**Kick-off: heavy-lift hexacopter for fire services**

Fire services need to survey a fire, drop rescue gear and carry supplies where vehicles can't go. We will build them a battery-powered six-rotor drone, 80 a year. It is a premium tool: reliability counts for more than price.

**Flight**
- Payload 100 kg. Ready to fly without payload: 100 kg.
- 70 minutes of hover without payload.
- A camera and a searchlight that look from level to straight down.
- Rain and smoke, -20 to 50 °C.
- Touch-down at 1 m/s with full payload.

**What it must fit**
- Existing mission modules: four M8 screws on a 300 mm square and an A-coded M12 plug to IEC 61076-2-101. They measure up to 600 x 600 x 600 mm and hang under the standing aircraft.
- The vehicle's bay: 2.4 x 2.4 m, 1.5 m high.
- Landing sites that leave a 5.5 m circle for the turning rotors.

**Handling**
- One person readies it from the bay without tools.
- Batteries are changed with the module in place. Nothing lifted in that job weighs more than 20 kg.

**Safety**
- A battery fault must not take all power in flight.
- A stop on the aircraft and a stop by radio must each cut every drive. A single blown fuse or loose plug must not.

**Our shop and suppliers**
We mill, turn, cut and fold sheet, weld and assemble in house. Regular suppliers cast, forge, extrude, mould and form plastics, print in plastic and metal, lay up composites, bend tube, heat-treat, plate and paint. Motors, cells and electronics can be bought or made to order.

# The design

## What the weight asks of six rotors

My parts list comes to about 115 kg, not 100, so I size everything for 215 kg with payload. Hover then takes 215 x 9.81 / 6 = 352 N a rotor. For control and gusts I want 1.8 times that, 640 N.

| Choice | Alternative | Why it loses |
|---|---|---|
| 1.56 m rotors, 1,575 mm from the middle | 1.83 m rotors, filling the 5.5 m circle | The same fold packs them to 2.53 m; the bay has 2.4 m |
| Three rotors above their arms, three below, planes 247 mm apart | All in one plane, 100 mm between neighbouring discs | Arms 85 mm longer, 8% more moment at the root |
| Arms fold sideways | Arms fold down: narrower, and lift presses the joint shut | One person must hold up some 6 kg while latching |
| Three 15 kg packs | Two of 22.5 kg | Over 20 kg, and one survivor would carry the whole current |
| Centre plates of 7075 | Carbon laminate, about 45% lighter | Concentrated loads at the dowel holes; metal yields locally and is reamed with its blocks |

Neighbouring discs pass only 15 mm apart in plan, so the height difference is essential. Its price is three inverted motors whose bearing towers face the rain; each has an end cover.

## Torque without gears

Each rotor needs 22 N m at 1,640 rpm in loaded hover and 42 N m at 2,200 rpm at peak. The direct-drive motor gives 24 and 44 N m. On a 152 x 30 mm stator, 24 N m is 22 kPa of shear in the air gap. There is no gearbox to wear, but the margins are thin.

They also rest on the blades. 22 N m x 172 rad/s is 3.8 kW, while an ideal 1.56 m disc lifts 350 N with 3.0 kW. The blades must reach 80% of the ideal, so a thrust stand comes first.

Two 6004 bearings carry the shaft. A lip and a circlip hold their outer rings, so the motor works either way up. The steel yoke is shrunk on the aluminium bell with 0.09 mm. Cooling from 20 to -20 °C costs 160 x 11.5e-6 x 40 = 0.074 mm, which leaves 0.016 mm. Ordinary tolerances can use that up, so each bell must be turned to suit its measured yoke; twelve M3 screws back it up.

## From rotor to centre plates

At the root block's mouth, peak thrust bends the arm with 640 N x 1.063 m = 680 N m. A 50 x 46 mm carbon tube (3,480 mm³) sees 195 MPa. The block passes this to two 3 mm plates, 67 mm apart between their middles: 10.1 kN each. Two 8 mm dowels and four M6 screws a face take it. If the dowels took it all, their holes would bear 287 MPa, over the 2.2 mm of plate that the dowels' chamfers leave.

The upper plate is in compression. With twenty spacers and six shear webs I estimate that it buckles at twice the peak thrust; a load test must confirm it.

## Keeping the fold shut in flight

At the fold the moment is 640 x 0.755 = 483 N m. The halves meet on broad faces, with a 12 mm pin on one side and a latch on the other. Over the 29 mm from the sleeve's middle to its upper edge that makes 16.7 kN, about half of it at the latch. The strength and fatigue life of hook, roller and pins under it are still to be worked out.

The latch roller runs behind a hardened catch and drops 0.35 mm past centre, so load draws it further in. A selected shim sets the preload. A sprung plunger pins the lever, and a switch blocks arming while the roller is out. The arm swings 107 degrees to a stop, where a second plunger holds it.

Cables run inside the tubes. A coiled length in the outer tube pays out what the fold takes.

## Carrying and landing 100 kg

Packs and payload, 145 kg, hang on four posts from two I-beams, 25 x 30 mm. I estimate 7.2 g on them in a 1.2 m/s landing: 2,560 N a post x 0.16 m / 1,753 mm³ = 234 MPa, under half of the 500 MPa at which 7075-T6 yields.

The legs are the springs: 22 x 1 mm tube of 42CrMo4, hardened after bending. I estimate 1,090 of 1,350 MPa in the same landing. A drop test must confirm both.

## Power after one fault

Loaded hover draws 390 A, peaks 1,070 A. With one pack out, the others give 195 and 535 A each; their plugs carry 250 and 600 A. Each arm has its own 125 A fuse. If one blows, five rotors remain; whether they can land the full load isn't shown, and needs a control simulation. At peak that fuse must bear about 180 A for seconds, and the 500 A contactor 1,070 A: both to be tested.

One contactor feeds all drives. Two separate loops hold it closed, so one blown fuse or loose plug leaves it shut. The button, the radio stop and the main switch each break both loops.

## Materials and processes at 80 a year

| Pieces | Material | Process | What it asks of the shape |
|---|---|---|---|
| Centre plates, webs | 7075-T6 | Laser-cut; plate dowel holes reamed | Flat parts, tabs in slots |
| Hinge halves, blade clamps | 7075-T6 | Milled, anodised | Mostly 8.5 mm inside corners on the hinge, for a 16 mm cutter |
| Fold pins, rollers, catches, pivot sleeves | Stainless 420 | Turned or milled, hardened, ground | Grinding stock |
| Pod fairings, root cuffs | ASA | Injection moulded, 480 of each | 1.8 mm walls, draft |
| Side, lower and belly shells, lid | ASA | Vacuum formed | Rounded edges, openings cut later |
| Nose, tail parts | PA12 | Powder printed | Lugs and slots without a tool |
| Landing frames | 42CrMo4 | Bent, drilled, hardened | Bends of 45 to 100 mm |
| Busbars | Copper | Laser-cut, tinned, coated | Flat, terminals at one height |

Bought: carbon tubes, blades, stators, magnets, bearings, controllers, packs, avionics, camera and searchlight.

## Building and servicing it

Root blocks, webs and spacers go on the lower plate, then beams, posts and power distribution, then the upper plate. Arms are hung on their pins and wired. Avionics, lower shell, legs, packs and covers follow; blades go on last.

The arm's leads unplug from the controller, so an outer arm comes off without cutting one. The phase leads have no plugs, so controller and motor are changed together. The packs slide out through a latched hatch in the belly's rear face, above the module.

## Check against the brief

| Target | Verdict |
|---|---|
| Payload 100 kg | To be tested: by calculation 6 x 640 N is 1.8 times the loaded weight, if the blades deliver it |
| 100 kg ready to fly | Missed: about 115 kg. Packs of 300 Wh/kg instead of 249 would save 45 - 11,200 / 300 = 8 kg, if their cells bear the 535 A; frame, arms, pods and covers must shed the other 7, to be worked out piece by piece |
| 70 minutes empty | Missed: 11.2 kWh at 10 kW is 67 minutes to flat packs, so about 65. At 100 kg it would be 65 x (115 / 100)^1.5 = 80, still to be flown. Both figures leave almost no charge for landing, so a reserve must be agreed |
| Module interface and room | Met: four M8 on 300 mm, M12 socket, 704 mm under the posts |
| Bay | Met: about 2.18 x 2.17 m with arms and blades folded, 1.32 m high |
| 5.5 m circle | Met: 4.71 m |
| Camera and light | Met: 30 degrees up to straight down |
| One person, no tools | Missed in part: latches and plungers work by hand, but there are no wheels, so one person can't move 115 kg out of the bay without a trolley. It needs lever-raised wheels that clip to its feet and come off before flight, and a ramp with a winch. Still to be worked out: the wheels' grip on the 22 mm foot tubes, which lie 15 mm above the ground, and the ramp's length, for which the buyer must give the height of the bay's floor |
| Battery change | Met: 15 kg a pack, module left on |
| Battery fault | Plugs suffice; each pack's 400 A fuse must ride through 535 A for seconds: to be tested. Open for a burning pack: its neighbours are 8 mm away, and need a fire barrier that the model lacks |
| Stops | Both cut all drives in the circuit; to be tested |
| 1 m/s touch-down | To be tested |
| Rain, smoke, -20 to 50 °C | To be tested; the packs have no heating, so their maker must state what they give at -20 °C |
| Price | Not costed |

The metal frame costs mass and minutes, and laminate plates would win back only part. With full payload the packs last about 26 minutes (11.2 kWh / 26 kW). The stop button lies under the nose, inside the rotor circle, so with rotors turning the radio stop is the one to use. Each time it is switched on, the flight controller must therefore arm only after a press of the hand-held radio stop has opened both loops, so that nobody reaches under the discs for the button. Whether that satisfies the buyer's wish for a stop on the aircraft is still to be asked.

The model below still lacks the lighter packs and pieces, the ground wheels with ramp and winch, the fire barriers and this arming rule. All hold up release.

design.py (build123d, millimetres) builds the pieces and their assembly, and ends with product, the parts list, where each made piece names the folder of its shop programs. Its other words: bodies: what moves as one, the first standing still; joins: how the copies of a body hold; joints: a tree, each at 0 in the pose drawn; stops: copies that meet at the end of a range; springs: their two ends; cables: drawn only; order: each copy with the way it comes from, and how far; show: about six seconds of the product at work; carries: the load of its use; yearly: how many are made in a year; spec: the ratings, loads, sizes and flows of such a product; drives: what moves each axis; tools: tool points with their payload; balances: it walks, flies, swims or balances; tolerances: datums, sizes and fits that matter, by piece. Part 1 of 5:

FILE: design.py
"""Firefighting hexacopter: 3,150 mm wheelbase, 100 kg payload, three rotors above their arms and three below."""
import math
from collections import namedtuple
from functools import cache

from build123d import *


# ---------------------------------------------------------------- layout
# The nose points to +y. Heights count from the plane of the arms; radii from the middle of the aircraft.
ARM_Z = 1060                      # arm plane above the floor
ARMS, ARM_STEP = 6, 60
ROTOR_R, FOLD_R, HULL_R = 1575, 820, 524
TUBE_D, TUBE_BORE = 50, 46        # carbon arm tubes
BONDED_D, PINCHED_D = 50.2, 50.05  # their sockets
LEAD_IN, DRAFT = 0.5, 1
PITCH = {3: 0.5, 4: 0.7, 5: 0.8, 6: 1, 8: 1.25, 10: 1.5}
TAP_DRILL = {3: 2.5, 4: 3.3, 5: 4.2, 6: 5, 8: 6.8}
CLEAR = {3: 3.4, 4: 4.5, 5: 5.5, 6: 6.6, 8: 9, 10: 10.5}
CLINCH = {3: (4.2, 6.3, 1.5), 4: (5.4, 7.9, 2), 5: (6.4, 8.7, 2)}  # self-clinching nuts: hole, body and its height
UP, DOWN = (0, 0, 1), (0, 0, -1)
SIDES = (1, -1)


def sin(degrees):
    return math.sin(math.radians(degrees))


def cos(degrees):
    return math.cos(math.radians(degrees))


def tan(degrees):
    return math.tan(math.radians(degrees))


def polar(r, degrees, aside=0):
    return r * cos(degrees) - aside * sin(degrees), r * sin(degrees) + aside * cos(degrees)


def corners(x, y):
    return [(a * x, b * y) for b in SIDES for a in SIDES]


# ---------------------------------------------------------------- centre frame
BLOCK, PLATE = 64, 3              # the blocks set the gap between the plates
PLATE_IN, PLATE_OUT = BLOCK / 2, BLOCK / 2 + PLATE
RING_IN, WEB_R, RING_OUT = 346, 365, 378  # from the middle to the hexagon's flats
TONGUE_R, TONGUE_W, TONGUE_WAIST, TONGUE_WAIST_R, TONGUE_EYE = 512, 66, 40, (424, 488), (378, 36)  # the eye: its radius and diameter
PRONG_X, PRONG_W, PRONG_Y, LUG_SCREW_Y = 90, 24, 500, 490
SPOKE_HALF, WINDOW_CORNER, ACCESS_R, HUB_HOLE_D, KEY_WAY_D, POST_PAD_D = 17, 15, 92, 84, 18, 16
WINDOW_HALF, UPPER_HUB, LOWER_HUB, CONTACTOR_BAND = 128, 130, 95, (146, 202)  # a window's half width, and the edges nearest to the middle
WEB, WEB_LENGTH, TAB, TAB_STEP, TAB_PLAY = 2, 342, 30, 120, 0.25
WEB_WINDOW, WEB_WINDOW_STEP = (70, 46, 16), 82
ROOT_R, ROOT_FLANGES, ROOT_WAIST_D, ROOT_BLEND = 336, (15, 18), 53, 3  # a square flange at each end, a sleeve between them
ROOT_LENGTH, INNER_TUBE_R = TONGUE_R - ROOT_R, ROOT_R + ROOT_FLANGES[0]
BLOCK_SCREW_Y, ROOT_DOWEL_Y, ROOT_DOWEL = 25, (-14, 14), 10  # the dowels carry an arm's 10 kN into each plate
PAYLOAD_HALF = 150                # four M8 on a 300 mm square
ROOT_ROWS = ((PAYLOAD_HALF + BLOCK_SCREW_Y * sin(ARM_STEP)) / cos(ARM_STEP), TONGUE_R - ROOT_FLANGES[1] / 2)  # a screw of the inner row holds a payload beam
BEAM_SCREW_Y = polar(ROOT_ROWS[0], ARM_STEP, BLOCK_SCREW_Y)[1]
BEAM_W, BEAM_H, BEAM_FLANGE, BEAM_WEB, BEAM_LENGTH = 25, 30, 2.5, 2, 646  # 250 MPa at the 7.2 g of a 1.2 m/s landing with the full payload
BEAM_TAPER, BEAM_PAD, BEAM_POCKET_END, BEAM_LUG = (180, 297), 12, 272, 8
BEAM_BUSH_D, BEAM_BUSH_FLANGE, BEAM_SLEEVE_D = 12, (20, 3), 9  # the bushes let its ends turn as it bends, without prying their screws
SPACER_D, SPACER_R, SPOKE_SPACERS = 12, RING_IN + 9, (122, 235)  # with these spacers the upper plate buckles at twice the peak thrust
SPACER_XY = [*[polar(r, ARM_STEP * k) for r in SPOKE_SPACERS for k in range(ARMS)], *corners(*polar(SPACER_R, 30, -20)), *corners(55, SPACER_R)]
TUBE_BUSH_BORE, TUBE_BUSH = 40, (2, 8)  # rubber bush in the root block's mouth: flange and spigot

# ---------------------------------------------------------------- cuff at each arm's root
CUFF_SQUARE, CUFF_LENGTH, CUFF_CONE_D, CUFF_NOSE_D = 18, 103, 92, 55
CUFF_WALL, CUFF_LAND = 1.8, 6

# ---------------------------------------------------------------- fold, from the joint face
SLEEVE_D, SLEEVE_LENGTH, SLEEVE_FLOOR, CABLE_BORE, CABLE_CHAMFER, FLANK = 58, 85, 8, 42, 1.5, 30
BLEND = 8.5                       # inside corners, for a 16 mm cutter
PINCH_X, PINCH_Y, PINCH_OUT, PINCH_HALF, PINCH_FROM = (57, 76), 36.5, 43, 12, 50
SLIT, SLIT_SAW, SLIT_Y, SLIT_X = 1.5, 63, 53, 60
RIB_D, RIB_OFFSET, RIB_W, RIB_STEP, RIBS, PINCH_SEAT_D = 64, 4, 5, 19, 3, 9.5
GROOVE_BLEND = 20.5               # between the ribs, for a 40 mm side cutter
LOCATOR_X, HALL_X, HALL_HOLE = 22, 28, 3  # locating screw and latch switch
GUIDE_BORE, GUIDE_FLANGE_D, GUIDE_FLANGE, GUIDE_MOUTH = 35, 45.5, 1.5, 2.5  # the leads slide through a bush in each half
PIN_Y, PIN_D, KNUCKLE_R, KNUCKLE_CORNER = 49, 12, 14, 6
FORK_HALF, FORK_GAP, FORK_BACK, FORK_FLOOR, FORK_WALL_Y, FORK_CORNER = SLEEVE_D / 2, 19.1, 26, 16, 28, 5.5
EYE_HALF = 18
FOLD_ANGLE, HEEL_LEAD = 107, 30   # the heel meets the fork's floor while the pod is 24 mm short of the next arm's lever
BUSH_D, BUSH_LENGTH, BUSH_FLANGE = 14, 12, 20
PIN_FIT, PIN_BORE, PIN_HEAD_D, PIN_HEAD, PIN_TAIL, CLIP_GROOVE_D, CLIP_GROOVE = 11.97, 6, 16, 2.5, 3.5, 11.5, 1.1  # DIN 471 groove
LATCH_Y, LEVER_X, ROLLER_X, LATCH_HALF, LEVER_ANGLE = -46, 22, -25, 10, 21.8
ROLLER_D, DOWEL_D, DOWEL_SEAT, DOWEL_RUN, LUG_R, PAD_Y, PAD_END = 14, 8, 7.97, 8.05, 9, -41, 62  # roller and pins
HOOK, CATCH_TIP, CATCH_ROOT, CATCH_SCREW_Y, CATCH_SCREW_Z, CATCH_SEAT = 13, -53, -35, -40, 5, (6, 5)  # hook and its steel catch
CATCH_SHIM, OVER_CENTRE, CATCH_LEAD_IN = 0.3, 0.35, 2
LEVER_HALF, CHEEK_GAP, CHEEK_R, BRIDGE_FROM, BRIDGE_TO = 15, 10.2, 10, 2, 58
LEVER_BACK = [(4, -60), (50, -66), (110, -88), (113, -82)]
BRIDGE_Y = LATCH_Y - LUG_R - 0.05
SPRING_X, SPRING_D, SPRING_WIRE, SPRING_SEAT_D, SPRING_SEATS = 46, 8, 1, 9, (8, 3)
SPRING_FITTED, SPRING_FREE, SPRING_COILS = PAD_Y - BRIDGE_Y + sum(SPRING_SEATS), 31, 10
# Two index plungers under the hinge: thread, pitch, threaded length, pin, stroke, hole, spanner size, knob's diameter and height
Plunger = namedtuple("Plunger", "m pitch threaded pin stroke hole across knob_d knob")
LEVER_PLUNGER, LEVER_LOCK_X = Plunger(8, 0.75, 4.5, 5, 5, 5.2, 10, 14, 10), 8  # pins the shut lever
FOLD_PLUNGER = Plunger(12, 1.5, 10, 8, 8, 8.1, 14, 22, 8)  # rests drawn back in flight, and is let in when the arm is folded
FOLD_LOCK_R, FOLD_LOCK_ANGLE, FOLD_LOCK_BOSS = 22, 62, 9  # 100 N on a folded pod bends its pin with 320 MPa
LINER_D, LINER_BORE, LINER_LENGTH, POD_LINER_LENGTH = 45.8, 43.5, 44, 104  # crush sleeves

# ---------------------------------------------------------------- pod, from the motor's axis on the tube's axis
MOUNT_D, MOUNT_UNDER, MOUNT_TOP = 168, 28, 32
SHELF_FROM, SHELF_HALF = -150, 66
BAND_X, BAND_W, BAND_HALF, CAP_SCREW_Y, SPLIT = 41, 12, 42, 35, 0.5
TUBE_END, CABLE_X, CABLE_SLOT = 52, -122, (48, 30)
CAP_LENGTH, CAP_WALL, CAP_RAIL, FIN_Y, FIN, FIN_TIP = 104, 4, 10, (7, 18), 2, -47
FIN_CREST, FIN_LOW = 58, -33      # the fins stand out of the fairing only over their middle
SCREW_WINDOW_D, SCREW_WINDOW_Z = 7, -14  # they show the cap screws' heads
MOTOR_SCREWS = corners(*polar(40, 60))  # four M8 on an 80 mm circle
VENT_R, VENT_Y, VENT_RIB, ESC_WINDOW = 78, 46, 9, ((-143, -97), (23, 50))
ESC_X, ESC_SIZE, ESC_SCREWS = -120, (58, 130, 28), [(x, s * 58) for x in (-140, -100) for s in SIDES]
PHASE_Y, NOSE_SCREW_X = (28, 35, 42), 68
FAIRING_WALL, FAIRING_BOTTOM, FAIRING_HALF, SKIRT_Z, BARREL_HALF, BARREL_BOTTOM = 1.8, -46, 42, 12, 46, -33
SCOOP_R, SCOOP_X, YOKE_FRONT, YOKE_HEEL, COOLING_INLET, INLET_Z = 62, -3, -70, -112, (50, 13), -3
FAIRING_DRAFT, FAIRING_SEAT, WELL_D, NOSE_PANEL = 2, MOUNT_UNDER - 2.5, 8.2, 0.5  # drafted walls
NOSE_PANEL_HALF, NOSE_PANEL_Z, LENS_FOOT, LENS, LENS_GAP = (10, 16), (-14, -50), -38, 1.5, 0.2  # the panel is the lens of the arm's light
LAMP, LAMP_X, LAMP_Z = (4, 16, 10), 80, -23  # behind the lens
ARM_PLUG, ARM_PLUG_IN = (14, 26, 28), 16  # under the controller; it passes the cable guides with its leads on
# motor inside
PILOT_D, PILOT, TOWER_D, TOWER_TOP, LIP_D = 50, 2, 50, 88, 37
BEARING_BORE, BEARING_D, BEARING_W, BEARING_Z = 20, 42, 12, (44, 74)  # 6004 bearings
CIRCLIP, CIRCLIP_GROOVE_D, CIRCLIP_GROOVE = 1.75, 44.5, 1.85  # DIN 472 groove
DRUM_D, DRUM_BORE, LEDGE_D, LEDGE, SPOKE_W, SPOKE_TOP = 115.95, 112, 121, 3, 14, 46
STATOR_D, STATOR_BORE, STATOR_Z, STACK, SLOTS, POLES, AIR_GAP, END_TURNS = 152, 116, 45, 30, 36, 42, 0.6, 6
SHAFT_SHOULDER_D, SHAFT_FLANGE_D, SHAFT_FLANGE_Z, SHAFT_BORE, SHAFT_BORE_DEPTH, HUB_PILOT_D, HUB_PILOT = 25, 52, 91, 14, 37, 19.97, 7
RETAINER_D, RETAINER = 26, 3
END_COVER = 7
YOKE_D, YOKE_BORE, YOKE_Z, YOKE_SCREWS, YOKE_SCREW_Z = 164, 160, (39, 84), 12, 80
YOKE_WALL, YOKE_SKIRT, YOKE_EDGE = 3.2, 1, 0.3  # the wall behind the magnets carries their flux; the skirt only screens the end turns
BELL_D, BELL_ROOM_D, BELL_Z, BELL_UNDER, BELL_TOP, BELL_FIT = 172, 152, 76, 97, 100, 160.09  # the yoke is shrunk on, and is still tight at -20 C
BELL_RELIEF_D, BELL_RELIEF_Z = 159, 87
BELL_SLOTS, BELL_SLOT, BELL_SLOT_TOP = 24, 10, 92
HUB_SCREWS = corners(*polar(20, 45))
# propeller
PROP_R, PROP_PITCH, PIVOT_R = 780, 560, 84
CAMBER = 0.09                     # 4% of the chord: a rotor lifts 350 N at 1,640 rpm and 22 N m, and 640 N at 2,200 rpm and 42 N m
CLAMP_W, CLAMP_HUB_W, CLAMP_FACETS, CLAMP_WEB, CLAMP_BOSS, PILLAR_FROM, PILLAR_GAP = 30, 56, (16, 42), 10, 15, 60, 0.2
PILLAR_BLEND = 6                  # at each pillar's foot, where the web bends once a turn in forward flight
ROOT_THICK, SHANK_D, SHANK_R, STRAP_WEB, STRAP_TOP, STRAP_BOSS_D = 15, 14, 180, 6, 8, 26
# Each pivot screw draws both clamps hard onto a sleeve that is let into them, so that they take the blade's lift as one box.
PIVOT_D, PIVOT_FIT, PIVOT_BORE, PIVOT_SINK, PIVOT_PLAY, SEAT_LEAD_IN, BLADE_BUSH_D = 14, 13.97, 8.4, 3, 0.05, 0.3, 16
SHIM, SHIM_BORE, O_RING = 1.2, 17.6, 1.5  # an O-ring inside each thrust washer seals the bush and brakes the blade
PIVOT_SHIM, PIVOT_SHIM_BORE = 0.4, 14.2
BLADE_Z = BELL_TOP + CLAMP_BOSS + SHIM + ROOT_THICK / 2
TOP_CLAMP_Z = BLADE_Z + ROOT_THICK / 2 + SHIM + PIVOT_SHIM + PIVOT_PLAY
# radius, swept edge, straight edge, thickness
BLADE_ROWS = [(124, 12, 12, 12), (160, 42, 21, 14), (200, 78, 24, 14), (240, 96, 26, 14), (280, 90, 27, 13), (340, 75, 27, 11),
              (420, 62, 27, 9), (510, 51, 27, 7.5), (600, 42, 27, 6), (690, 34, 26, 5), (PROP_R, 27, 25, 4)]

# ---------------------------------------------------------------- shells
# A faceted body is a set of profiles: angle from +x -> (distance, height) points, mirrored left to right, and fore and aft too where both ends are alike.
SHELL, MASK_WALL, EDGE_R, HOLLOW_R, RECESS, SEAM = 1.5, 2, 6, 2.5, 1.2, 0.25
DECK_Z, LID_Z, KEEL_Z, BELLY_Z = 121.5, 213, 101.5, 352
HULL_HALF, HULL_END, HULL_INNER, SPINE_HALF, SPINE_END = 316, 512, 105, 163, 546
HULL = {0: [(HULL_HALF, 0), (312, 67), (270, DECK_Z)], 60: [(HULL_R, 0), (518, 108), (504, DECK_Z)], 90: [(HULL_END, 0), (505, DECK_Z)]}
SHOULDER = {0: [(HULL_R, 0), (522, 36), (510, 48), (300, 58)], 53: [(387, 0), (385, 38), (367, 56)]}
RAIL_X, PLINTH_Z, RAIL_Z = 204, 138, 165
PLINTH = {0: [(38, DECK_Z), (29, PLINTH_Z)], 90: [(348, DECK_Z), (328, PLINTH_Z)]}
RAIL = {0: [(19, PLINTH_Z), (16, RAIL_Z)], 90: [(303, PLINTH_Z), (262, RAIL_Z)]}
STRIP_W, STRIP, STRIP_RAMP = 24, 2, 40
FLUTES = [(170, 325, 50), (70, 325, 35), (-300, 325, 17)]  # from y, to y, up the sloping face
FLUTE_W = 11
BAND_Z = 42
BAND = {0: [(HULL_HALF, 0), (314, 32), (304, BAND_Z)], 60: [(HULL_R, 0), (521.5, BAND_Z)], 90: [(HULL_END, 0), (509.5, BAND_Z)]}
UNDER_SHOULDER = {0: [(HULL_R, 0), (522, 34), (514, BAND_Z)], 53: [(387, 0), (385, 32), (375, BAND_Z)]}
BUMP_X, BUMP = 466, {0: [(48, 20), (47, 37), (12, 74)], 90: [(80, 20), (79, 37), (70, 74)]}
KEEL = {0: [(230, 30), (226, 92), (216, KEEL_Z)], 60: [(519, 30), (515, KEEL_Z)], 90: [(507, 30), (503, KEEL_Z)]}
KEEL_PANEL_Y, KEEL_PANEL_FROM = (300, 430), 22
KEEL_OPENING, KEEL_OPENING_Y, AIR_NOTCH = (344, 690), -55, 62
RIM_GAP, SEAL_WEB, SEAL_LAP, SEAL_WALL = 1, 1.3, 5, 1.5  # a rubber T lies in the seam and laps both rims from inside
LID_SEAL, LID_SEAL_SQUEEZE, LID_SEAL_LENGTH = (4, 8), 1.1, 960  # sponge under the lid's sloping wall
MAT, NOSE_MAT, TAIL_MAT, BELLY_MAT = 5, (284, 104), (280, 160), (170, 220)  # filter foam behind the air slots
ROOT_NOTCH = BLOCK + 2
LID_CREASE_Y, LID_TAIL_Z = -270, 150
LID = {0: [(SPINE_HALF + 1, DECK_Z), (152, 196), (132, LID_Z)], 90: [(SPINE_END, DECK_Z), (544, 154), (483, LID_Z)],
       270: [(SPINE_END, DECK_Z), (544, LID_TAIL_Z), (-LID_CREASE_Y, LID_Z)],
       45: [(493, DECK_Z), (488, 154)], 38: [(452, 154), (401, LID_Z)], 315: [(494, DECK_Z), (490, LID_TAIL_Z)], 347: [(263, LID_TAIL_Z), (188, LID_Z)]}
DOME_Y, DOME_D, DOME_H, PAD_Z = 402, 62, 28, 229
DOME_PAD = {0: [(84, LID_Z), (62, PAD_Z)], 90: [(56, LID_Z), (38, PAD_Z)]}
STRIPE = [(30, 338), (96, 338), (96, 0), (108, -70), (108, -252), (54, -252), (54, -70), (30, 10)]
TAIL_PANEL, TAIL_PANEL_X, TAIL_PANEL_FROM = (68, 140), 70, 132
LOUVRES, LOUVRE, LOUVRE_STEP, LOUVRE_ANGLE = [(63, 295), (72, -35), (81, -210)], (34, 4), 12, 20
MEMBRANE = (42, 66, 0.4)          # under each group of louvres, against rain
GRILLE_HALF, GRILLE_TOP, GRILLE_BOTTOM, GRILLE = 144, 140, -97, 3
NOSE_FACE = [(SPINE_END, DECK_Z), (544, 88), (531, -44), (520, -56)]
AIR_SLOTS, AIR_SLOT_STEP, NOSE_SLOT, NOSE_SLOT_Z, TAIL_SLOT = 20, 14, (8, 98), 17, (7, 150)
LUG_W, LUG_H, MASK_GAP = 20, 6, 0.6
BELLY_FLARE = {0: [(221, KEEL_Z), (196, 150)], 90: [(280, KEEL_Z), (262, 150)], 270: [(452, KEEL_Z), (434, 150)]}
BELLY_TUB = {0: [(196, 150), (184, 340), (173, BELLY_Z)], 90: [(311, KEEL_Z), (248, BELLY_Z)], 270: [(493, KEEL_Z), (490, 150), (316, BELLY_Z)],
             315: [(472, KEEL_Z), (469, 150), (336, BELLY_Z)], 45: [(350, KEEL_Z), (291, BELLY_Z)]}
DRAIN_D, DRAIN_Y = 5, (210, -280)
FLOOR_SLOTS, FLOOR_SLOT, FLOOR_SLOT_STEP = 8, (6, 200), 20  # air for the packs
OPENING_HALF, OPENING_Y, OPENING_Z, OPENING_CORNER = 146, -332, 118, 7  # in the belly's rear face
HATCH, HATCH_HALF, HATCH_TAB, BELLY_EDGE_R = 2, 153, 39, 10  # from the crease of that face
WING_X, WING_Y, WING_D, WING_HOLE, WING_CAM = 132, (30, 210), 12, 12.2, 22  # its quarter-turn latches
HATCH_FOOT, HATCH_STUDS, HATCH_STUD_D, HATCH_STUD_HOLES = 260, [(s * 110, 251) for s in SIDES], 6, (6.1, 6.4)  # holes in hatch and belly
COVER_POST_X, COVER_POST_Y, SIDE_POST_X, SIDE_POST_R, DIMPLE_D, DIMPLE_Z = 118, (230, 356), 256, 465, 16, 48.5
STANDOFF_AF, STANDOFF_STUD, COVER_WASHER = 7, 8, 0.8

# ---------------------------------------------------------------- landing gear
LEG_D, LEG_WALL = 22, 1           # hardened to 46 HRC: 1,090 of its 1,350 MPa at the 5.7 g of a 1.2 m/s landing at full load
LEG_BENDS = (60, 100, 50, 60, 45)  # shoulder, knee, foot, and the arch's foot and top
LEG_DRAIN_D, LEG_DRAIN_Y, LEG_PLUG = 2, 490, (3, 12)  # a drain under each foot and a plug in each mouth
LEG_TOP_X, LEG_TOP_Y, LEG_TOP_Z, STUB_END = 272, 316, -68, 186
FOOT_X, FOOT_Y, FOOT_Z, KNEE_Z, ARCH_Y, ARCH_FOOT_Y, ARCH_Z = 572, 657, 26, 228, 273, 455, 177
SADDLE_Y, SADDLE, SADDLE_CORNER, SADDLE_SCREW_Y, LEG_CAP, LEG_SCREWS = 225, (44, 56), 5, 16, 15, corners(16.5, 20)
LEG_BLOCK_W, LEG_BLOCK_WEB, LEG_BLOCK_ASIDE = 12, 2.5, 39  # between the plates, from each saddle to the side of a root block
LEG_SLEEVE_D, LEG_RIB, LEG_RIB_IN, LEG_RIB_OUT = 10, 4, 14, 21  # the block's bosses round the saddle's screws, and its rib across the leg
SADDLE_POCKET, SADDLE_POCKET_X = (14, 31, 22), 13  # they leave the saddle solid under the block's rib
LEG_BOLT_HOLE = 6.2               # an M6 cross bolt through cap and tube keeps each leg from turning in its socket
CROSS_Y, CROSS_D, CROSS_BORE, CROSS_STOP = 547, 28, 25, 15
PEG_X, PEG_D = -32, 6             # pegs in the tees keep the feet from spreading
TEE_D, TEE_LENGTH, TEE_RING, TEE_BRANCH_D, TEE_BRANCH, TEE_GAP, TEE_SEAT = 35, 90, 19, 38, 70, 0.3, 4.3
TEE_WALL, TRUNK_POCKETS, BRANCH_POCKETS = 3, [(-26, -10), (-8, 8), (10, 26)], [(-67, -51), (-49, -33), (-31, 0.3 - CROSS_STOP)]
TEE_SCREWS = [(x, s * y) for x, y in ((18, 35.5), (-21, 21)) for s in SIDES]
COLLAR_D, COLLAR_LENGTH, COLLAR_RING_D, COLLAR_RING, COLLAR_SCREW_X, COLLAR_SCREW_Z = 35, 100, 42, 32, 8.5, -20  # short pinch lug
COLLAR_SEAT, NUT_POCKET = 5.5, 7.3

# ---------------------------------------------------------------- batteries and payload mount
PACK, PACK_STEP, PACK_Y, PACK_PLUG_Z = (88, 480, 205), 96, -22, -153  # air rises between the packs
PACK_X = [k * PACK_STEP for k in (-1, 0, 1)]
PACK_HANDLE, PACK_HANDLE_Z, PACK_HANDLE_BAR = (20, 38, 120), 95, 12
RACK, RACK_WALL, RACK_FOOT, RACK_SCREW_X = (14, 21), 3, 30, 48  # the pack plugs park in it, above the packs' way
TRAY, TRAY_HALF, TRAY_REAR, TRAY_LIP, BEND_R = 2, 168, -302, 30, 3
TRAY_WINDOW_W, TRAY_WINDOWS, TRAY_SIDE_WINDOW = 70, [(-252, -174), (-126, -5), (5, 126), (174, 204)], (148, 16, 250)  # the last: its x, width and length
BEARER_W, BEARER_H, BEARER_WALL, BEARER_LENGTH = 40, 20, 2, 332
TRAY_Z = SHELL - BELLY_Z + BEARER_H + TRAY
BELLY_POST_X, BELLY_POST_D = 95, 7.1  # clinch standoffs in the bearers
PAD, PAD_SQUEEZE, BUFFER, BUFFER_GRIP, BUFFER_LENGTH = (4, 22), 1, 8, 5, 76  # sponge rubber before and above each pack
TRAY_FRONT, PACK_REAR = PACK_Y + PACK[1] / 2 + PAD[0] - PAD_SQUEEZE, PACK_Y - PACK[1] / 2
GUIDE, GUIDE_H, GUIDE_Y, GUIDE_TAB, GUIDE_TABS = 4, 12, (-255, 205), 20, (-210, -64, 64)
FELT, FELT_POST_Z = (2.5, 60, 10), 160  # each pack slides between felt strips, which take up 1 mm of its width each way
STOP_HALF, STOP_FOOT, STOP_TRAVEL, STOP_SCREWS = 130, 36, 6, [(s * PACK_STEP / 2, PACK_REAR - 25) for s in SIDES]
POST_W, POST_THREAD, POST_PITCH, POST_TOP, POST_FOOT = 16, 14, 1.5, -PLATE_OUT - BEAM_H, -BELLY_Z - 4
POST_NECK_D, POST_NECK, POST_NECK_THREAD = 10, BEAM_H + 14, 19  # through the beam
TIE, TIE_Z, TIE_ROW, TIE_EDGE, TIE_WINDOW, TIE_WINDOW_STEP = 2, (-98, -90), 16, 7, (80, 26, 8), 92  # at the sides, and at the ends

# ---------------------------------------------------------------- electrics
BUS, BUS_R, BUS_HOLE_D, MINUS_Z, PLUS_Z, BUS_TAIL_W = 2, 65, 60, -8, 15, 44
BUS_EYE = (58, 20)                # the minus bar passes round a spacer
CONTACTOR_Y, CONTACTOR, STUD_STEP, CONTACTOR_EAR = -160, (64, 76), 18, 41
INLET_Y, INLET_DEPTH, INLET_HALF, INLET_STEP = -242, 36, 76, 48
INSULATORS = [polar(58, 30), polar(58, 150), (58, -188)]
SOCKET, POLE_Y, TERMINAL_X, SENSOR_Y = (25, PLUS_Z - MINUS_Z - BUS), 8, -17.5, -85
POWER_PLUG, PACK_PLUG, PLUG_NOSE = (32, 34, 17), (36, 42, 19), 10
SOCKET_Z = PLUS_Z - SOCKET[1] / 2
FUSE, FUSE_X, ARM_FUSE, ARM_FUSE_R, ARM_FUSE_EAR = (10, 36, 12), 20, (26, 76, 28), 238, (15, 26)
ARM_FUSE_ASIDE = [31 * side for side in (1, -1, 1, 1, -1, 1)]  # beside the spokes, under the upper plate's side windows
DAMPER, DAMPER_XY = 15, corners(*polar(180, ARM_STEP))
DECK, DECK_HALF, DECK_FROM, DECK_TO = 2, 100, -250, 190
DECK_TOP = PLATE_OUT + DAMPER + DECK
# module: middle, body (x, y, z); each has two ears along y
MODULES = {"controller": ((0, 0), (84, 56, 24)), "receiver": ((-50, -95), (60, 50, 18)), "radio": ((50, -95), (66, 50, 26)),
           "converter": ((-42, -198), (70, 70, 30)), "spare": ((42, -198), (70, 70, 30)), "stop receiver": ((0, -95), (28, 56, 16))}
EAR, EAR_REACH = 2, 5
BOARD, BOARD_Y, BOARD_LIFT, BOARD_HOLES = (160, 140, 1.6), 115, 8, [*corners(75, 65), (0, 0)]
BOARD_TOP = DECK_TOP + BOARD_LIFT + BOARD[2]
ARM_PORTS = [(70, 0), (70, 22), (-70, 22), (-70, 0), (-70, -22), (70, -22)]
REAR_PORTS = dict(zip(("inlet a", "coil a", "stop a", "stop receiver a", "receiver", "radio", "controller a", "controller b", "sensor bus"), [(x, -46) for x in (-58, -43, -31, -19, -7, 5, 24, 42, 58)]))
BUS_PORTS = dict(zip(("camera", "payload", "obstacle", "height", "fan", "sensor", "light"), [(18 * k, 60) for k in range(-3, 4)]))
PACK_PORTS = {f"pack {k + 2}": (30 * k, -61) for k in (-1, 0, 1)}
PORTS = {**REAR_PORTS, **BUS_PORTS, **PACK_PORTS, "inlet b": (-50, 16), "stop b": (-44, 38), "stop receiver b": (-30, 38), "coil b": (-4, 38)}
GIMBAL_X, GIMBAL_Y, GIMBAL_SCREW = 110, 430, 22
CAMERA_AT, CAMERA, LIGHT_AT, LIGHT = (0, 35, -88), (76, 98, 76), (0, 5, -134), (80, 170, 80)
CAMERA_HOOD, CAMERA_LENS, LIGHT_LENS, LIGHT_BEZEL, LIGHT_SCREW = 58, 46, 50, 58, 25
LIGHT_SEAMS, LIGHT_VENTS, LIGHT_VENT = (-20, 42), (-12, -20, -28), (44, 4)
GIMBAL_BASE, GIMBAL_POSTS = 7, [(s * GIMBAL_X, GIMBAL_Y + t * GIMBAL_SCREW) for s in SIDES for t in SIDES]
KEEL_POSTS = [(s * x, y) for x, y in ((182, 0), (GIMBAL_X, -GIMBAL_Y - GIMBAL_SCREW)) for s in SIDES]
STOP_BUTTON_XY, MAIN_SWITCH_XY, STOP_BUTTON_D, HEIGHT_RADAR_XY, GIMBAL_LEAD_HOLE = (0, 450), (0, 405), 22, (0, 360), 10
PAYLOAD_SOCKET_XY, PAYLOAD_SOCKET_D = (-65, 335), 16  # M12 A-coded, IEC 61076-2-101
PATCH_Y, PATCH_D, PATCH = -215, 56, 12  # the second satellite antenna, under the lid
RADAR, RADAR_Z = (70, 36, 14), 100
FAN, FAN_DEPTH, FAN_HOLES, FAN_Z, FAN_BOSS = 120, 25, corners(52.5, 52.5), 4, 10


# ================================================================ features that many pieces share
# A drilled hole: where it starts, its way, its drill and depth; its thread and the thread's depth; a flat floor; a fine pitch; reamed to size.
Bore = namedtuple("Bore", "at along d depth tap tap_depth flat pitch reamed", defaults=(0, 0, False, 0, False))


def tapped(at, along, m, depth):
    return Bore(at, along, TAP_DRILL[m], depth + 3 * PITCH[m], m, depth)


def tapped_through(at, along, m, wall, fine=0):
    pitch = fine or PITCH[m]
    return Bore(at, along, m - fine if fine else TAP_DRILL[m], wall + 3.5 * pitch, m, wall + 2 * pitch, pitch=fine)


def drilled(bores):
    """What the drills and taps take away."""
    cuts = []
    for b in bores:
        r, major = b.d / 2, b.tap / 2
        thread = [(major, -1), (major, b.tap_depth), (r, b.tap_depth)] if b.tap else [(r, -1)]
        point = 0 if b.flat else r / math.tan(math.radians(59))
        cuts.append(Plane(b.at, z_dir=b.along) * turned([(0, -1), *thread, (r, b.depth), (0, b.depth + point)]))
    return cuts


def turned(profile):
    """A body about z, from (radius, z) points."""
    with BuildPart() as body:
        with BuildSketch(Plane.XZ):
            Polygon(*profile, align=None)
        revolve(axis=Axis.Z)
    return body.part


def ring_profile(outer, bore, z0, z1, edge=0):
    a, b = bore / 2, outer / 2
    if not edge:
        return [(a, z0), (b, z0), (b, z1), (a, z1)]
    return [(a + edge, z0), (b - edge, z0), (b, z0 + edge), (b, z1 - edge), (b - edge, z1), (a + edge, z1), (a, z1 - edge), (a, z0 + edge)]


def ring(outer, bore, z0, z1, edge=0):
    return turned(ring_profile(outer, bore, z0, z1, edge))


def lead_in(d, mouth, along, size=LEAD_IN):
    """The chamfer at the mouth of a bore."""
    return Plane(mouth, z_dir=along) * turned([(0, 0), (d / 2 + size, 0), (d / 2 - 1, size + 1), (0, size + 1)])


def rod(d, start, end):
    way = Vector(end) - Vector(start)
    return Solid.make_cylinder(d / 2, way.length, Plane(start, z_dir=way))


def brick(x, y, z):
    """A block between the given pairs of x, y and z."""
    x, y, z = sorted(x), sorted(y), sorted(z)
    return Solid.make_box(x[1] - x[0], y[1] - y[0], z[1] - z[0], Plane((x[0], y[0], z[0])))


def outline(points):
    """A face through (x, y) or (x, y, corner radius) points."""
    twice_area = sum(a[0] * b[1] - a[1] * b[0] for a, b in zip(points, [*points[1:], points[0]]))
    points = points if twice_area > 0 else points[::-1]
    with BuildSketch() as face:
        Polygon(*[p[:2] for p in points], align=None)
        for p in points:
            if len(p) > 2:
                fillet(face.vertices().sort_by_distance((*p[:2], 0))[0], p[2])
    return face.sketch


def both_sides(half):
    """Completes points on the +y side with their mirror images."""
    return [*half, *[(p[0], -p[1], *p[2:]) for p in half[::-1]]]


def slab(face, plane, start, end):
    """A face laid on a plane and drawn out between two offsets."""
    return Solid.extrude(plane.offset(start) * face.face(), plane.z_dir * (end - start))


def bent_section(points, thickness, radius):
    """The section of sheet that is bent along these points of its middle line."""
    with BuildSketch() as section:
        with BuildLine():
            FilletPolyline(*points, radius=radius + thickness / 2)
        trace(line_width=thickness)
    return section.sketch


def faceted(profiles, low, high, inset, fore_and_aft=True, radius=EDGE_R):
    """A body with flat facets and rounded edges between two heights; with an inset, the room inside its wall."""
    with BuildPart() as body:
        add(brick((-700, 700), (-700, 700), (low, high - radius)))
        for angle, points in profiles.items():
            for a in {v % 360 for v in (angle, 180 - angle, *((-angle, 180 + angle) if fore_and_aft else ()))}:
                for (d0, z0), (d1, z1) in zip(points, points[1:]):
                    facet = Plane((*polar(d0, a), z0), z_dir=(*polar(z1 - z0, a), d0 - d1))
                    split(bisect_by=facet.offset(-radius), keep=Keep.BOTTOM)
        offset(amount=radius - inset, kind=Kind.ARC)
    return body.part


def dent(points, plane, inset):
    """A shallow formed recess with sloping rims, in a face or in the room under it."""
    rim = [Vector(p) for p in points]
    outward = math.copysign(1, sum(a.cross(b).Z for a, b in zip(rim, [*rim[1:], rim[0]])))
    normals = [(b - a).normalized().cross(Vector(0, 0, outward)) for a, b in zip(rim, [*rim[1:], rim[0]])]
    mitres = [(m + n) / (1 + m.dot(n)) for m, n in zip([normals[-1], *normals], normals)]
    wires = [Wire.make_polygon([plane.from_local_coords(p + m * (2.5 * z) + Vector(0, 0, z - inset)) for p, m in zip(rim, mitres)]) for z in (-RECESS, RECESS)]
    return Solid.make_loft(wires, ruled=True)


def rectangle(x, y):
    return [(x[0], y[0]), (x[1], y[0]), (x[1], y[1]), (x[0], y[1])]


FLIP, FACING_AFT, OUTWARD = Rot(180, 0, 0), Rot(90, 0, 0), Rot(0, 90, 0)  # turn +z to -z, to -y and to +x
UPSIDE = Rot(0, 180, 0)           # turns a shell over and keeps its nose ahead


# ================================================================ centre frame
def root_holes():
    rows = [r - ROOT_R for r in ROOT_ROWS]
    return [*[tapped((x, y, s * PLATE_IN), (0, 0, -s), 6, 15) for x in rows for y in (BLOCK_SCREW_Y, -BLOCK_SCREW_Y) for s in SIDES],
            *[Bore((x, y, s * PLATE_IN), (0, 0, -s), DOWEL_SEAT, ROOT_DOWEL - PLATE + 0.6, reamed=True) for x, y in zip(rows, ROOT_DOWEL_Y) for s in SIDES],
            tapped_through((rows[1], PLATE_IN, 0), (0, -1, 0), 4, (BLOCK - BONDED_D) / 2)]


ROOT_WAIST = (ROOT_FLANGES[0], ROOT_LENGTH - ROOT_FLANGES[1])
ROOT_BORE = [(BONDED_D / 2 + LEAD_IN, ROOT_LENGTH), (BONDED_D / 2, ROOT_LENGTH - LEAD_IN), (BONDED_D / 2, ROOT_WAIST[0]), (TUBE_BORE / 2, ROOT_WAIST[0]), (TUBE_BORE / 2, 0)]


def make_root_block():
    """Lies between the plates, screwed and dowelled to both. The inner tube is bonded in it over three diameters, against a shoulder."""
    with BuildPart() as block:
        Box(ROOT_LENGTH, BLOCK, BLOCK, align=(Align.MIN, Align.CENTER, Align.CENTER))
        with BuildSketch():
            Polygon((0, 0), (ROOT_LENGTH, 0), *[(x, r) for r, x in ROOT_BORE], align=None)
            add(outline([*[(x, ROOT_WAIST_D / 2, ROOT_BLEND) for x in ROOT_WAIST], *[(x, BLOCK) for x in ROOT_WAIST[::-1]]]))
        revolve(axis=Axis.X, mode=Mode.SUBTRACT)
        add([lead_in(TUBE_BORE, (0, 0, 0), (1, 0, 0)), *drilled(root_holes())], mode=Mode.SUBTRACT)
    return block.part


def cuff_body(inset):
    taper = (CUFF_CONE_D - CUFF_NOSE_D) / 2 / (CUFF_LENGTH - CUFF_SQUARE)
    r, length = CUFF_CONE_D / 2 - inset, CUFF_LENGTH - CUFF_LAND * bool(inset)
    with BuildPart() as body:
        with BuildSketch(Plane.YZ):
            Rectangle(BLOCK - 2 * inset, BLOCK - 2 * inset)
        extrude(amount=length, taper=DRAFT)
        with BuildSketch():
            Polygon((0, 0), (length, 0), (length, r - taper * (length - CUFF_SQUARE)), (0, r + taper * CUFF_SQUARE), align=None)
        revolve(axis=Axis.X, mode=Mode.INTERSECT)
    return body.part


def make_root_cuff():
    """Runs from the square of the root block out to the round of the tube."""
    land, r = CUFF_LENGTH - CUFF_LAND, BONDED_D / 2
    with BuildPart() as cuff:
        add(cuff_body(0))
        add(cuff_body(CUFF_WALL), mode=Mode.SUBTRACT)
        add(OUTWARD * turned([(0, land), (r + 1, land), (r + tan(DRAFT) * (CUFF_LAND - 1), land + 1), (r, CUFF_LENGTH), (0, CUFF_LENGTH)]), mode=Mode.SUBTRACT)
    return cuff.part


BLOCK_SCREWS = [polar(r, ARM_STEP * k, s * BLOCK_SCREW_Y) for k in range(ARMS) for r in ROOT_ROWS for s in SIDES]
BLOCK_DOWELS = [polar(r, ARM_STEP * k, y) for k in range(ARMS) for r, y in zip(ROOT_ROWS, ROOT_DOWEL_Y)]
SADDLE_XY = corners(LEG_TOP_X, SADDLE_Y)
SADDLE_SCREWS = [(x, y + s * SADDLE_SCREW_Y) for x, y in SADDLE_XY for s in SIDES]
LEG_BLOCK_END = polar(ROOT_ROWS[0], ARM_STEP, -LEG_BLOCK_ASIDE)
PLATE_SCREW_XY = [*BLOCK_SCREWS, *SPACER_XY, *corners(*LEG_BLOCK_END)]
CONTACTOR_SCREWS = [(s * CONTACTOR_EAR, CONTACTOR_Y) for s in SIDES]
COVER_POSTS = [*[xy for y in COVER_POST_Y for xy in corners(COVER_POST_X, y)], *corners(*polar(SIDE_POST_R, ARM_STEP)), *[(s * SIDE_POST_X, 0) for s in SIDES]]
SHOULDER_POSTS = [(s * BUMP_X, 0) for s in SIDES]
ARM_FUSE_ROWS = [ARM_FUSE_R + s * (ARM_FUSE[1] / 2 + EAR_REACH) for s in SIDES]
ARM_FUSE_SCREWS = [polar(r, ARM_STEP * k, aside) for k, aside in enumerate(ARM_FUSE_ASIDE) for r in ARM_FUSE_ROWS]
LUG_SCREWS = corners(PRONG_X, LUG_SCREW_Y)


def plate_window(start, end):
    half = lambda u: min(WINDOW_HALF, (u * sin(30) - SPOKE_HALF) / cos(30))
    knee = (WINDOW_HALF * cos(30) + SPOKE_HALF) / sin(30)
    return outline(both_sides([(u, half(u), WINDOW_CORNER) for u in ((start, knee, end) if knee < end else (start, end))]))


def plate_outline(windows, pads):
    """A hexagonal ring with a spoke under each arm and two prongs at each end. Each window is its sector and its two edges."""
    with BuildSketch() as plate:
        RegularPolygon(RING_OUT, ARMS, major_radius=False)
        with PolarLocations(TONGUE_R - 100, ARMS):
            RectangleRounded(200, TONGUE_W, 5)
        with PolarLocations(sum(TONGUE_WAIST_R) / 2, ARMS), GridLocations(0, TONGUE_WAIST + 30, 1, 2):
            RectangleRounded(TONGUE_WAIST_R[1] - TONGUE_WAIST_R[0], 30, 12, mode=Mode.SUBTRACT)
        with PolarLocations(TONGUE_EYE[0], ARMS):
            Circle(TONGUE_EYE[1] / 2, mode=Mode.SUBTRACT)
        with Locations(*corners(PRONG_X, PRONG_Y - 70)):
            RectangleRounded(PRONG_W, 140, 5)
        add([Rot(0, 0, ARM_STEP * (k + 0.5)) * plate_window(start, end) for k, start, end in windows], mode=Mode.SUBTRACT)
        for xy, size in pads:
            with Locations(*xy):
                RectangleRounded(*size, 5)
        with Locations(*[Rot(0, 0, ARM_STEP * (k + 0.5)) * Pos(WEB_R, y) for k in range(ARMS) for y in (-TAB_STEP, 0, TAB_STEP)]):
            Rectangle(WEB + TAB_PLAY, TAB + TAB_PLAY, mode=Mode.SUBTRACT)
        with Locations(*PLATE_SCREW_XY, *SADDLE_SCREWS):
            Circle(CLEAR[6] / 2, mode=Mode.SUBTRACT)
        with Locations(*BLOCK_DOWELS):
            Circle(DOWEL_RUN / 2, mode=Mode.SUBTRACT)
    return plate.sketch


def plate_dowel_holes():
    """Reamed through plate and root block together in the frame's fixture, then opened to a sliding fit in the plate."""
    return [Bore((x, y, PLATE), DOWN, DOWEL_RUN, PLATE + 2, reamed=True) for x, y in BLOCK_DOWELS]


def arm_terminals(side):
    """The screws of the arms' sockets: side 1 is plus, -1 minus."""
    return [polar(BUS_R + TERMINAL_X, ARM_STEP * k, side * POLE_Y) for k in range(ARMS)]


def inlet_terminals(side):
    return [(k * INLET_STEP + side * POLE_Y, INLET_Y - TERMINAL_X) for k in (-1, 0, 1)]


def lower_plate_cut():
    rear = 4
    ears = [Rot(0, 0, ARM_STEP * k) * Pos(r, aside - math.copysign(5, aside)) for k, aside in enumerate(ARM_FUSE_ASIDE) for r in ARM_FUSE_ROWS]
    pads = [(SADDLE_XY, (SADDLE[0] + 2, SADDLE[1] + 2)), (corners(GIMBAL_X - 6, GIMBAL_Y - 24), (32, 112)), (ears, ARM_FUSE_EAR)]
    windows = [*[(k, LOWER_HUB, RING_IN) for k in range(ARMS) if k != rear], (rear, LOWER_HUB, CONTACTOR_BAND[0]), (rear, CONTACTOR_BAND[1], RING_IN)]
    with BuildSketch() as plate:
        add(plate_outline(windows, pads))
        Circle(HUB_HOLE_D / 2, mode=Mode.SUBTRACT)
        with Locations(*arm_terminals(-1)):
            Circle(KEY_WAY_D / 2, mode=Mode.SUBTRACT)
        with Locations(*INSULATORS):
            Circle(CLEAR[6] / 2, mode=Mode.SUBTRACT)
        with Locations(*GIMBAL_POSTS, *KEEL_POSTS, *SHOULDER_POSTS, *CONTACTOR_SCREWS):
            Circle(CLEAR[4] / 2, mode=Mode.SUBTRACT)
        with Locations(*ARM_FUSE_SCREWS):
            Circle(CLINCH[4][0] / 2, mode=Mode.SUBTRACT)
    return plate.sketch

def upper_plate_cut():
    pads = [(SADDLE_XY, (2 * LEG_BLOCK_W, SADDLE[1] - 4)), (corners(COVER_POST_X, COVER_POST_Y[0]), (POST_PAD_D, POST_PAD_D))]
    with BuildSketch() as plate:
        add(plate_outline([(k, UPPER_HUB, RING_IN) for k in range(ARMS)], pads))
        Circle(ACCESS_R, mode=Mode.SUBTRACT)
        with Locations(*COVER_POSTS, *SHOULDER_POSTS, *DAMPER_XY):
            Circle(CLEAR[4] / 2, mode=Mode.SUBTRACT)
        with Locations(*LUG_SCREWS):
            Circle(CLINCH[4][0] / 2, mode=Mode.SUBTRACT)
    return plate.sketch


def flat_piece(cut, thickness):
    with BuildPart() as piece:
        extrude(cut, thickness)
    return piece.part


def make_lower_plate():
    return flat_piece(lower_plate_cut(), PLATE)


def make_upper_plate():
    return flat_piece(upper_plate_cut(), PLATE)


def shear_web_cut():
    with BuildSketch() as web:
        Rectangle(WEB_LENGTH, BLOCK)
        with GridLocations(TAB_STEP, 0, 3, 1):
            Rectangle(TAB, 2 * PLATE_OUT)
        with GridLocations(WEB_WINDOW_STEP, 0, 4, 1):
            RectangleRounded(*WEB_WINDOW, mode=Mode.SUBTRACT)
    return web.sketch


def make_shear_web():
    return flat_piece(shear_web_cut(), WEB)


def end_taps(length, m, depth):
    return [tapped((0, 0, 0), UP, m, depth), tapped((0, 0, length), DOWN, m, depth)]


def spacer_holes():
    return end_taps(BLOCK, 6, 15)


def make_plate_spacer():
    with BuildPart() as spacer:
        Cylinder(SPACER_D / 2, BLOCK, align=(Align.CENTER, Align.CENTER, Align.MIN))
        add(drilled(spacer_holes()), mode=Mode.SUBTRACT)
    return spacer.part


LEG_BLOCK_BOSSES = [(0, -SADDLE_SCREW_Y), (0, SADDLE_SCREW_Y), (LEG_BLOCK_END[0] - LEG_TOP_X, LEG_BLOCK_END[1] - SADDLE_Y)]


def leg_block_plan():
    """Three bosses, joined by webs, and a rib through the first; every inside corner is blended."""
    bosses = [Vector(xy) for xy in LEG_BLOCK_BOSSES]
    with BuildSketch() as plan:
        with Locations(*bosses[:2]):
            Circle(LEG_SLEEVE_D / 2)
        with Locations(bosses[2]):
            Circle(LEG_BLOCK_W / 2)
        for a, b in zip(bosses, bosses[1:]):
            SlotCenterPoint((a + b) / 2, b, LEG_BLOCK_WEB)
        with Locations((-LEG_RIB_IN, -SADDLE_SCREW_Y)):
            Rectangle(LEG_RIB_IN + LEG_RIB_OUT, LEG_RIB, align=(Align.MIN, Align.CENTER))
        offset(amount=BLEND)
        offset(amount=-BLEND)
    return plan.sketch


def leg_block_holes():
    return [*[Bore((x, y, PLATE_IN), DOWN, CLEAR[6], BLOCK + 0.5) for x, y in LEG_BLOCK_BOSSES[:2]], *[tapped((*LEG_BLOCK_BOSSES[2], s * PLATE_IN), (0, 0, -s), 6, 15) for s in SIDES]]


def make_leg_block():
    """The saddle's screws pass through it, so that both plates take a leg's moment; its rib keeps the saddle from rolling, and its web carries the leg's thrust on to the root block."""
    with BuildPart() as block:
        extrude(leg_block_plan(), PLATE_IN, both=True)
        add(drilled(leg_block_holes()), mode=Mode.SUBTRACT)
    return block.part


BEAM_FOOT = BEAM_BUSH_FLANGE[1] + BEAM_LUG


def beam_side():
    """Its top lies on y = 0; it tapers to a lug at each end."""
    (knee, toe), drop, end = BEAM_TAPER, BEAM_BUSH_FLANGE[1], BEAM_LENGTH / 2
    half = [(toe - 4 * drop, 0), (toe, drop, 10), (end, drop, 1), (end, BEAM_FOOT, 1), (toe, BEAM_FOOT, 10), (knee, BEAM_H)]
    return outline([*half, *[(-p[0], *p[1:]) for p in half[::-1]]])


def beam_pockets():
    """They leave two flanges, and a solid pad for each post."""
    (knee, toe), low, high = BEAM_TAPER, BEAM_FLANGE, BEAM_H - BEAM_FLANGE
    tip = high - (BEAM_H - BEAM_FOOT) * (BEAM_POCKET_END - knee) / (toe - knee)
    inner, outer = PAYLOAD_HALF - BEAM_PAD, PAYLOAD_HALF + BEAM_PAD
    with BuildSketch() as pockets:
        add(outline([(outer, low, 4.5), (BEAM_POCKET_END, low, 4.5), (BEAM_POCKET_END, tip, 4.5), (knee, high, 20), (outer, high, 4.5)]))
        mirror(about=Plane.YZ)
        add(outline([(x, y, 4.5) for x, y in rectangle((-inner, inner), (low, high))]))
    return pockets.sketch


def beam_holes():
    return [Bore((s * x, 0, 0), UP, d, depth + 2) for x, d, depth in ((BEAM_SCREW_Y, BEAM_BUSH_D, BEAM_FOOT), (PAYLOAD_HALF, CLEAR[POST_NECK_D], BEAM_H)) for s in SIDES]


def make_payload_beam():
    with BuildPart() as beam:
        with BuildSketch(Plane.XZ):
            add(beam_side())
        extrude(amount=BEAM_W / 2, both=True)
        add([slab(pocket, Plane.XZ, s * BEAM_WEB / 2, s * BEAM_W) for pocket in beam_pockets().faces() for s in SIDES], mode=Mode.SUBTRACT)
        add(drilled(beam_holes()), mode=Mode.SUBTRACT)
    return beam.part


def bearer_holes():
    return [Bore((s * x, 0, 0), UP, d, BEARER_WALL + 2) for x, d in ((PAYLOAD_HALF, POST_THREAD + 0.5), (BELLY_POST_X, BELLY_POST_D)) for s in SIDES]


def make_tray_bearer():
    with BuildPart() as bearer:
        with BuildSketch(Plane.YZ):
            Rectangle(BEARER_W, BEARER_H, align=(Align.CENTER, Align.MIN))
            with Locations((0, BEARER_WALL)):
                Rectangle(BEARER_W - 2 * BEARER_WALL, BEARER_H, align=(Align.CENTER, Align.MIN), mode=Mode.SUBTRACT)
        extrude(amount=BEARER_LENGTH / 2, both=True)
        add(drilled(bearer_holes()), mode=Mode.SUBTRACT)
    return bearer.part


POST_LENGTH, POST_STUD = POST_TOP - POST_FOOT, TRAY_Z - POST_FOOT
POST_PROFILE = [(POST_THREAD / 2 - 1, 0), (POST_THREAD / 2, 1), (POST_THREAD / 2, POST_STUD - 2.5), (POST_THREAD / 2 - 1, POST_STUD - 2.5), (POST_THREAD / 2 - 1, POST_STUD)]
POST_END = POST_LENGTH + POST_NECK
POST_NECK_PROFILE = [(POST_NECK_D / 2 - 1, POST_END), (POST_NECK_D / 2, POST_END - 1), (POST_NECK_D / 2, POST_LENGTH)]
POST_END_TAP = tapped((0, 0, 0), UP, 8, 20)


def post_tie_holes():
    return [tapped_through((x * POST_W / 2, y * POST_W / 2, z - POST_FOOT + s * TIE_ROW), (-x, -y, 0), 6, POST_W) for (x, y), z in zip(((1, 0), (0, 1)), TIE_Z) for s in SIDES]


def make_payload_post():
    """Hangs in a beam by its neck and carries the tray on its outer thread; the M8 in its end is free for the mission module."""
    with BuildPart() as post:
        with BuildSketch(Plane.XY.offset(POST_STUD)):
            Rectangle(POST_W, POST_W)
        extrude(amount=POST_LENGTH - POST_STUD)
        add([turned([(0, 0), *POST_PROFILE, (0, POST_STUD)]), turned([(0, POST_END), *POST_NECK_PROFILE, (0, POST_LENGTH)])])
        add(drilled([POST_END_TAP, *post_tie_holes()]), mode=Mode.SUBTRACT)
    return post.part


TIE_SCREWS = corners(PAYLOAD_HALF, TIE_ROW)


def post_tie_cut():
    with BuildSketch() as tie:
        RectangleRounded(2 * (PAYLOAD_HALF + TIE_EDGE), 2 * (TIE_ROW + TIE_EDGE), 3)
        with GridLocations(TIE_WINDOW_STEP, 0, 3, 1):
            RectangleRounded(*TIE_WINDOW, mode=Mode.SUBTRACT)
        with Locations(*TIE_SCREWS):
            Circle(CLEAR[6] / 2, mode=Mode.SUBTRACT)
    return tie.sketch


def make_post_tie():
    """Four of them join the posts, so that packs and payload can't sway; those at the ends also hold the packs down."""
    return flat_piece(post_tie_cut(), TIE)


TRAY_FLAT_HALF, TRAY_SIDE_END, TRAY_LIP_HALF = TRAY_HALF - TRAY - BEND_R, TRAY_FRONT - 14, 140


def tray_floor():
    with BuildSketch() as floor:
        add(outline([(TRAY_FLAT_HALF, TRAY_REAR), (TRAY_FLAT_HALF, TRAY_FRONT - BEND_R), (-TRAY_FLAT_HALF, TRAY_FRONT - BEND_R), (-TRAY_FLAT_HALF, TRAY_REAR)]))
        for start, end in TRAY_WINDOWS:
            with Locations(*[(x, (start + end) / 2) for x in PACK_X]):
                RectangleRounded(TRAY_WINDOW_W, end - start, 12, mode=Mode.SUBTRACT)
        with GridLocations(2 * TRAY_SIDE_WINDOW[0], 0, 2, 1):
            SlotOverall(*TRAY_SIDE_WINDOW[:0:-1], rotation=90, mode=Mode.SUBTRACT)
        with Locations(*[(s * PACK_STEP / 2, y) for s in SIDES for y in GUIDE_TABS]):
            Rectangle(GUIDE + TAB_PLAY, GUIDE_TAB + TAB_PLAY, mode=Mode.SUBTRACT)
        with Locations(*corners(PAYLOAD_HALF, PAYLOAD_HALF)):
            Circle(POST_THREAD / 2 + 0.25, mode=Mode.SUBTRACT)
        with Locations(*STOP_SCREWS):
            Circle(CLINCH[5][0] / 2, mode=Mode.SUBTRACT)
    return floor.sketch


def make_battery_tray():
    mid = TRAY / 2
    with BuildPart() as tray:
        extrude(tray_floor(), TRAY)
        for s in SIDES:
            side = bent_section([(s * (TRAY_FLAT_HALF - 1), mid), (s * (TRAY_HALF - mid), mid), (s * (TRAY_HALF - mid), TRAY_LIP)], TRAY, BEND_R)
            add(slab(side, Plane.XZ, -TRAY_SIDE_END, -TRAY_REAR))
        front = bent_section([(TRAY_FRONT - BEND_R - 1, mid), (TRAY_FRONT + mid, mid), (TRAY_FRONT + mid, TRAY_LIP)], TRAY, BEND_R)
        add(slab(front, Plane.YZ, -TRAY_LIP_HALF, TRAY_LIP_HALF))
    return tray.part


def pack_guide_cut():
    rear, front = GUIDE_Y
    with BuildSketch() as guide:
        add(outline([(rear, 0), (front, 0), (front, GUIDE_H), (rear + 30, GUIDE_H, 5), (rear, 4)]))
        with Locations(*[(y, 0) for y in GUIDE_TABS]):
            Rectangle(GUIDE_TAB, 2 * TRAY)
    return guide.sketch


def make_pack_guide():
    return flat_piece(pack_guide_cut(), GUIDE)


def stop_slots():
    with BuildSketch() as slots:
        with Locations(*[(x, y - PACK_REAR) for x, y in STOP_SCREWS]):
            SlotCenterToCenter(STOP_TRAVEL, CLEAR[5], rotation=90)
    return slots.sketch


def make_pack_stop():
    """Pushes the packs against the pad in front; its slots take up their length. Its origin is under its upright face."""
    mid = TRAY / 2
    with BuildPart() as stop:
        add(slab(bent_section([(-STOP_FOOT, mid), (-mid, mid), (-mid, TRAY_LIP)], TRAY, BEND_R), Plane.YZ, -STOP_HALF, STOP_HALF))
        extrude(stop_slots(), TRAY, dir=UP, mode=Mode.SUBTRACT)
    return stop.part


RACK_AT = (0, KEEL_OPENING_Y - KEEL_OPENING[1] / 2, SHELL - KEEL_Z)
RACK_SCREWS = [(s * RACK_SCREW_X, -RACK[0] - 6) for s in SIDES]


def make_plug_rack():
    """Three blind sockets on the edge of the keel's opening. The unplugged leads latch in them, so that both hands are free for a pack."""
    (deep, high), (_, width, _) = RACK, PACK_PLUG
    with BuildPart() as rack:
        with BuildSketch():
            with Locations((0, -RACK_FOOT / 2)):
                RectangleRounded(2 * RACK_SCREW_X + 16, RACK_FOOT, 4)
            Rectangle(2 * PACK_STEP, deep, align=(Align.CENTER, Align.MAX))
            with Locations(*RACK_SCREWS):
                Circle(CLEAR[4] / 2, mode=Mode.SUBTRACT)
        extrude(amount=RACK_WALL)
        with Locations(*[(x, 0) for x in PACK_X]):
            Box(width + 2, deep, high, align=(Align.CENTER, Align.MAX, Align.MIN))
        with Locations(*[(x, 0, high / 2) for x in PACK_X]):
            Box(PACK_PLUG[1] - 3.8, 2 * PLUG_NOSE + 1, PACK_PLUG[2] - 3.8, mode=Mode.SUBTRACT)
    return rack.part


# ================================================================ arms and folds
INNER_TUBE_LENGTH = FOLD_R - SLEEVE_FLOOR - INNER_TUBE_R
OUTER_TUBE_R = FOLD_R + SLEEVE_FLOOR
OUTER_TUBE_LENGTH = ROTOR_R + TUBE_END - OUTER_TUBE_R


def carbon_tube(d, bore, length):
    with BuildPart() as tube:
        with BuildSketch(Plane.YZ):
            Circle(d / 2)
            Circle(bore / 2, mode=Mode.SUBTRACT)
        extrude(amount=length)
    return tube.part


def make_inner_tube():
    root, fold = ROOT_ROWS[1] - INNER_TUBE_R, FOLD_R - INNER_TUBE_R
    with BuildPart() as tube:
        add(carbon_tube(TUBE_D, TUBE_BORE, INNER_TUBE_LENGTH))
        add(rod(4.1, (root, 0, 0), (root, TUBE_D, 0)), mode=Mode.SUBTRACT)
        add(rod(4.1, (fold - LOCATOR_X, 0, 0), (fold - LOCATOR_X, 0, TUBE_D)), mode=Mode.SUBTRACT)
        add(rod(HALL_HOLE, (fold - HALL_X, 0, 0), (fold - HALL_X, -TUBE_D, 0)), mode=Mode.SUBTRACT)
    return tube.part


def make_outer_tube():
    """Drilled right through at the fold, so that it serves upright and inverted pods."""
    fold, motor = LOCATOR_X - SLEEVE_FLOOR, ROTOR_R - OUTER_TUBE_R
    with BuildPart() as tube:
        add(carbon_tube(TUBE_D, TUBE_BORE, OUTER_TUBE_LENGTH))
        add(rod(4.1, (fold, 0, -TUBE_D), (fold, 0, TUBE_D)), mode=Mode.SUBTRACT)
        add(rod(4.1, (motor, 0, 0), (motor, 0, -TUBE_D)), mode=Mode.SUBTRACT)
        with BuildSketch():
            with Locations((motor + CABLE_X, 0)):
                SlotOverall(*CABLE_SLOT)
        extrude(amount=TUBE_D, mode=Mode.SUBTRACT)
    return tube.part


FOLD_LINER_PROFILE, POD_LINER_PROFILE = (ring_profile(LINER_D, LINER_BORE, 0, length, 0.3) for length in (LINER_LENGTH, POD_LINER_LENGTH))


def make_fold_liner():
    return turned(FOLD_LINER_PROFILE)


def pod_liner_holes():
    return [Bore((LINER_D / 2, 0, POD_LINER_LENGTH - TUBE_END), (-1, 0, 0), CLEAR[4], 4)]


def make_pod_liner():
    """The pod's locating screw passes through the tube and this sleeve."""
    with BuildPart() as liner:
        add(turned(POD_LINER_PROFILE))
        add(drilled(pod_liner_holes()), mode=Mode.SUBTRACT)
    return liner.part
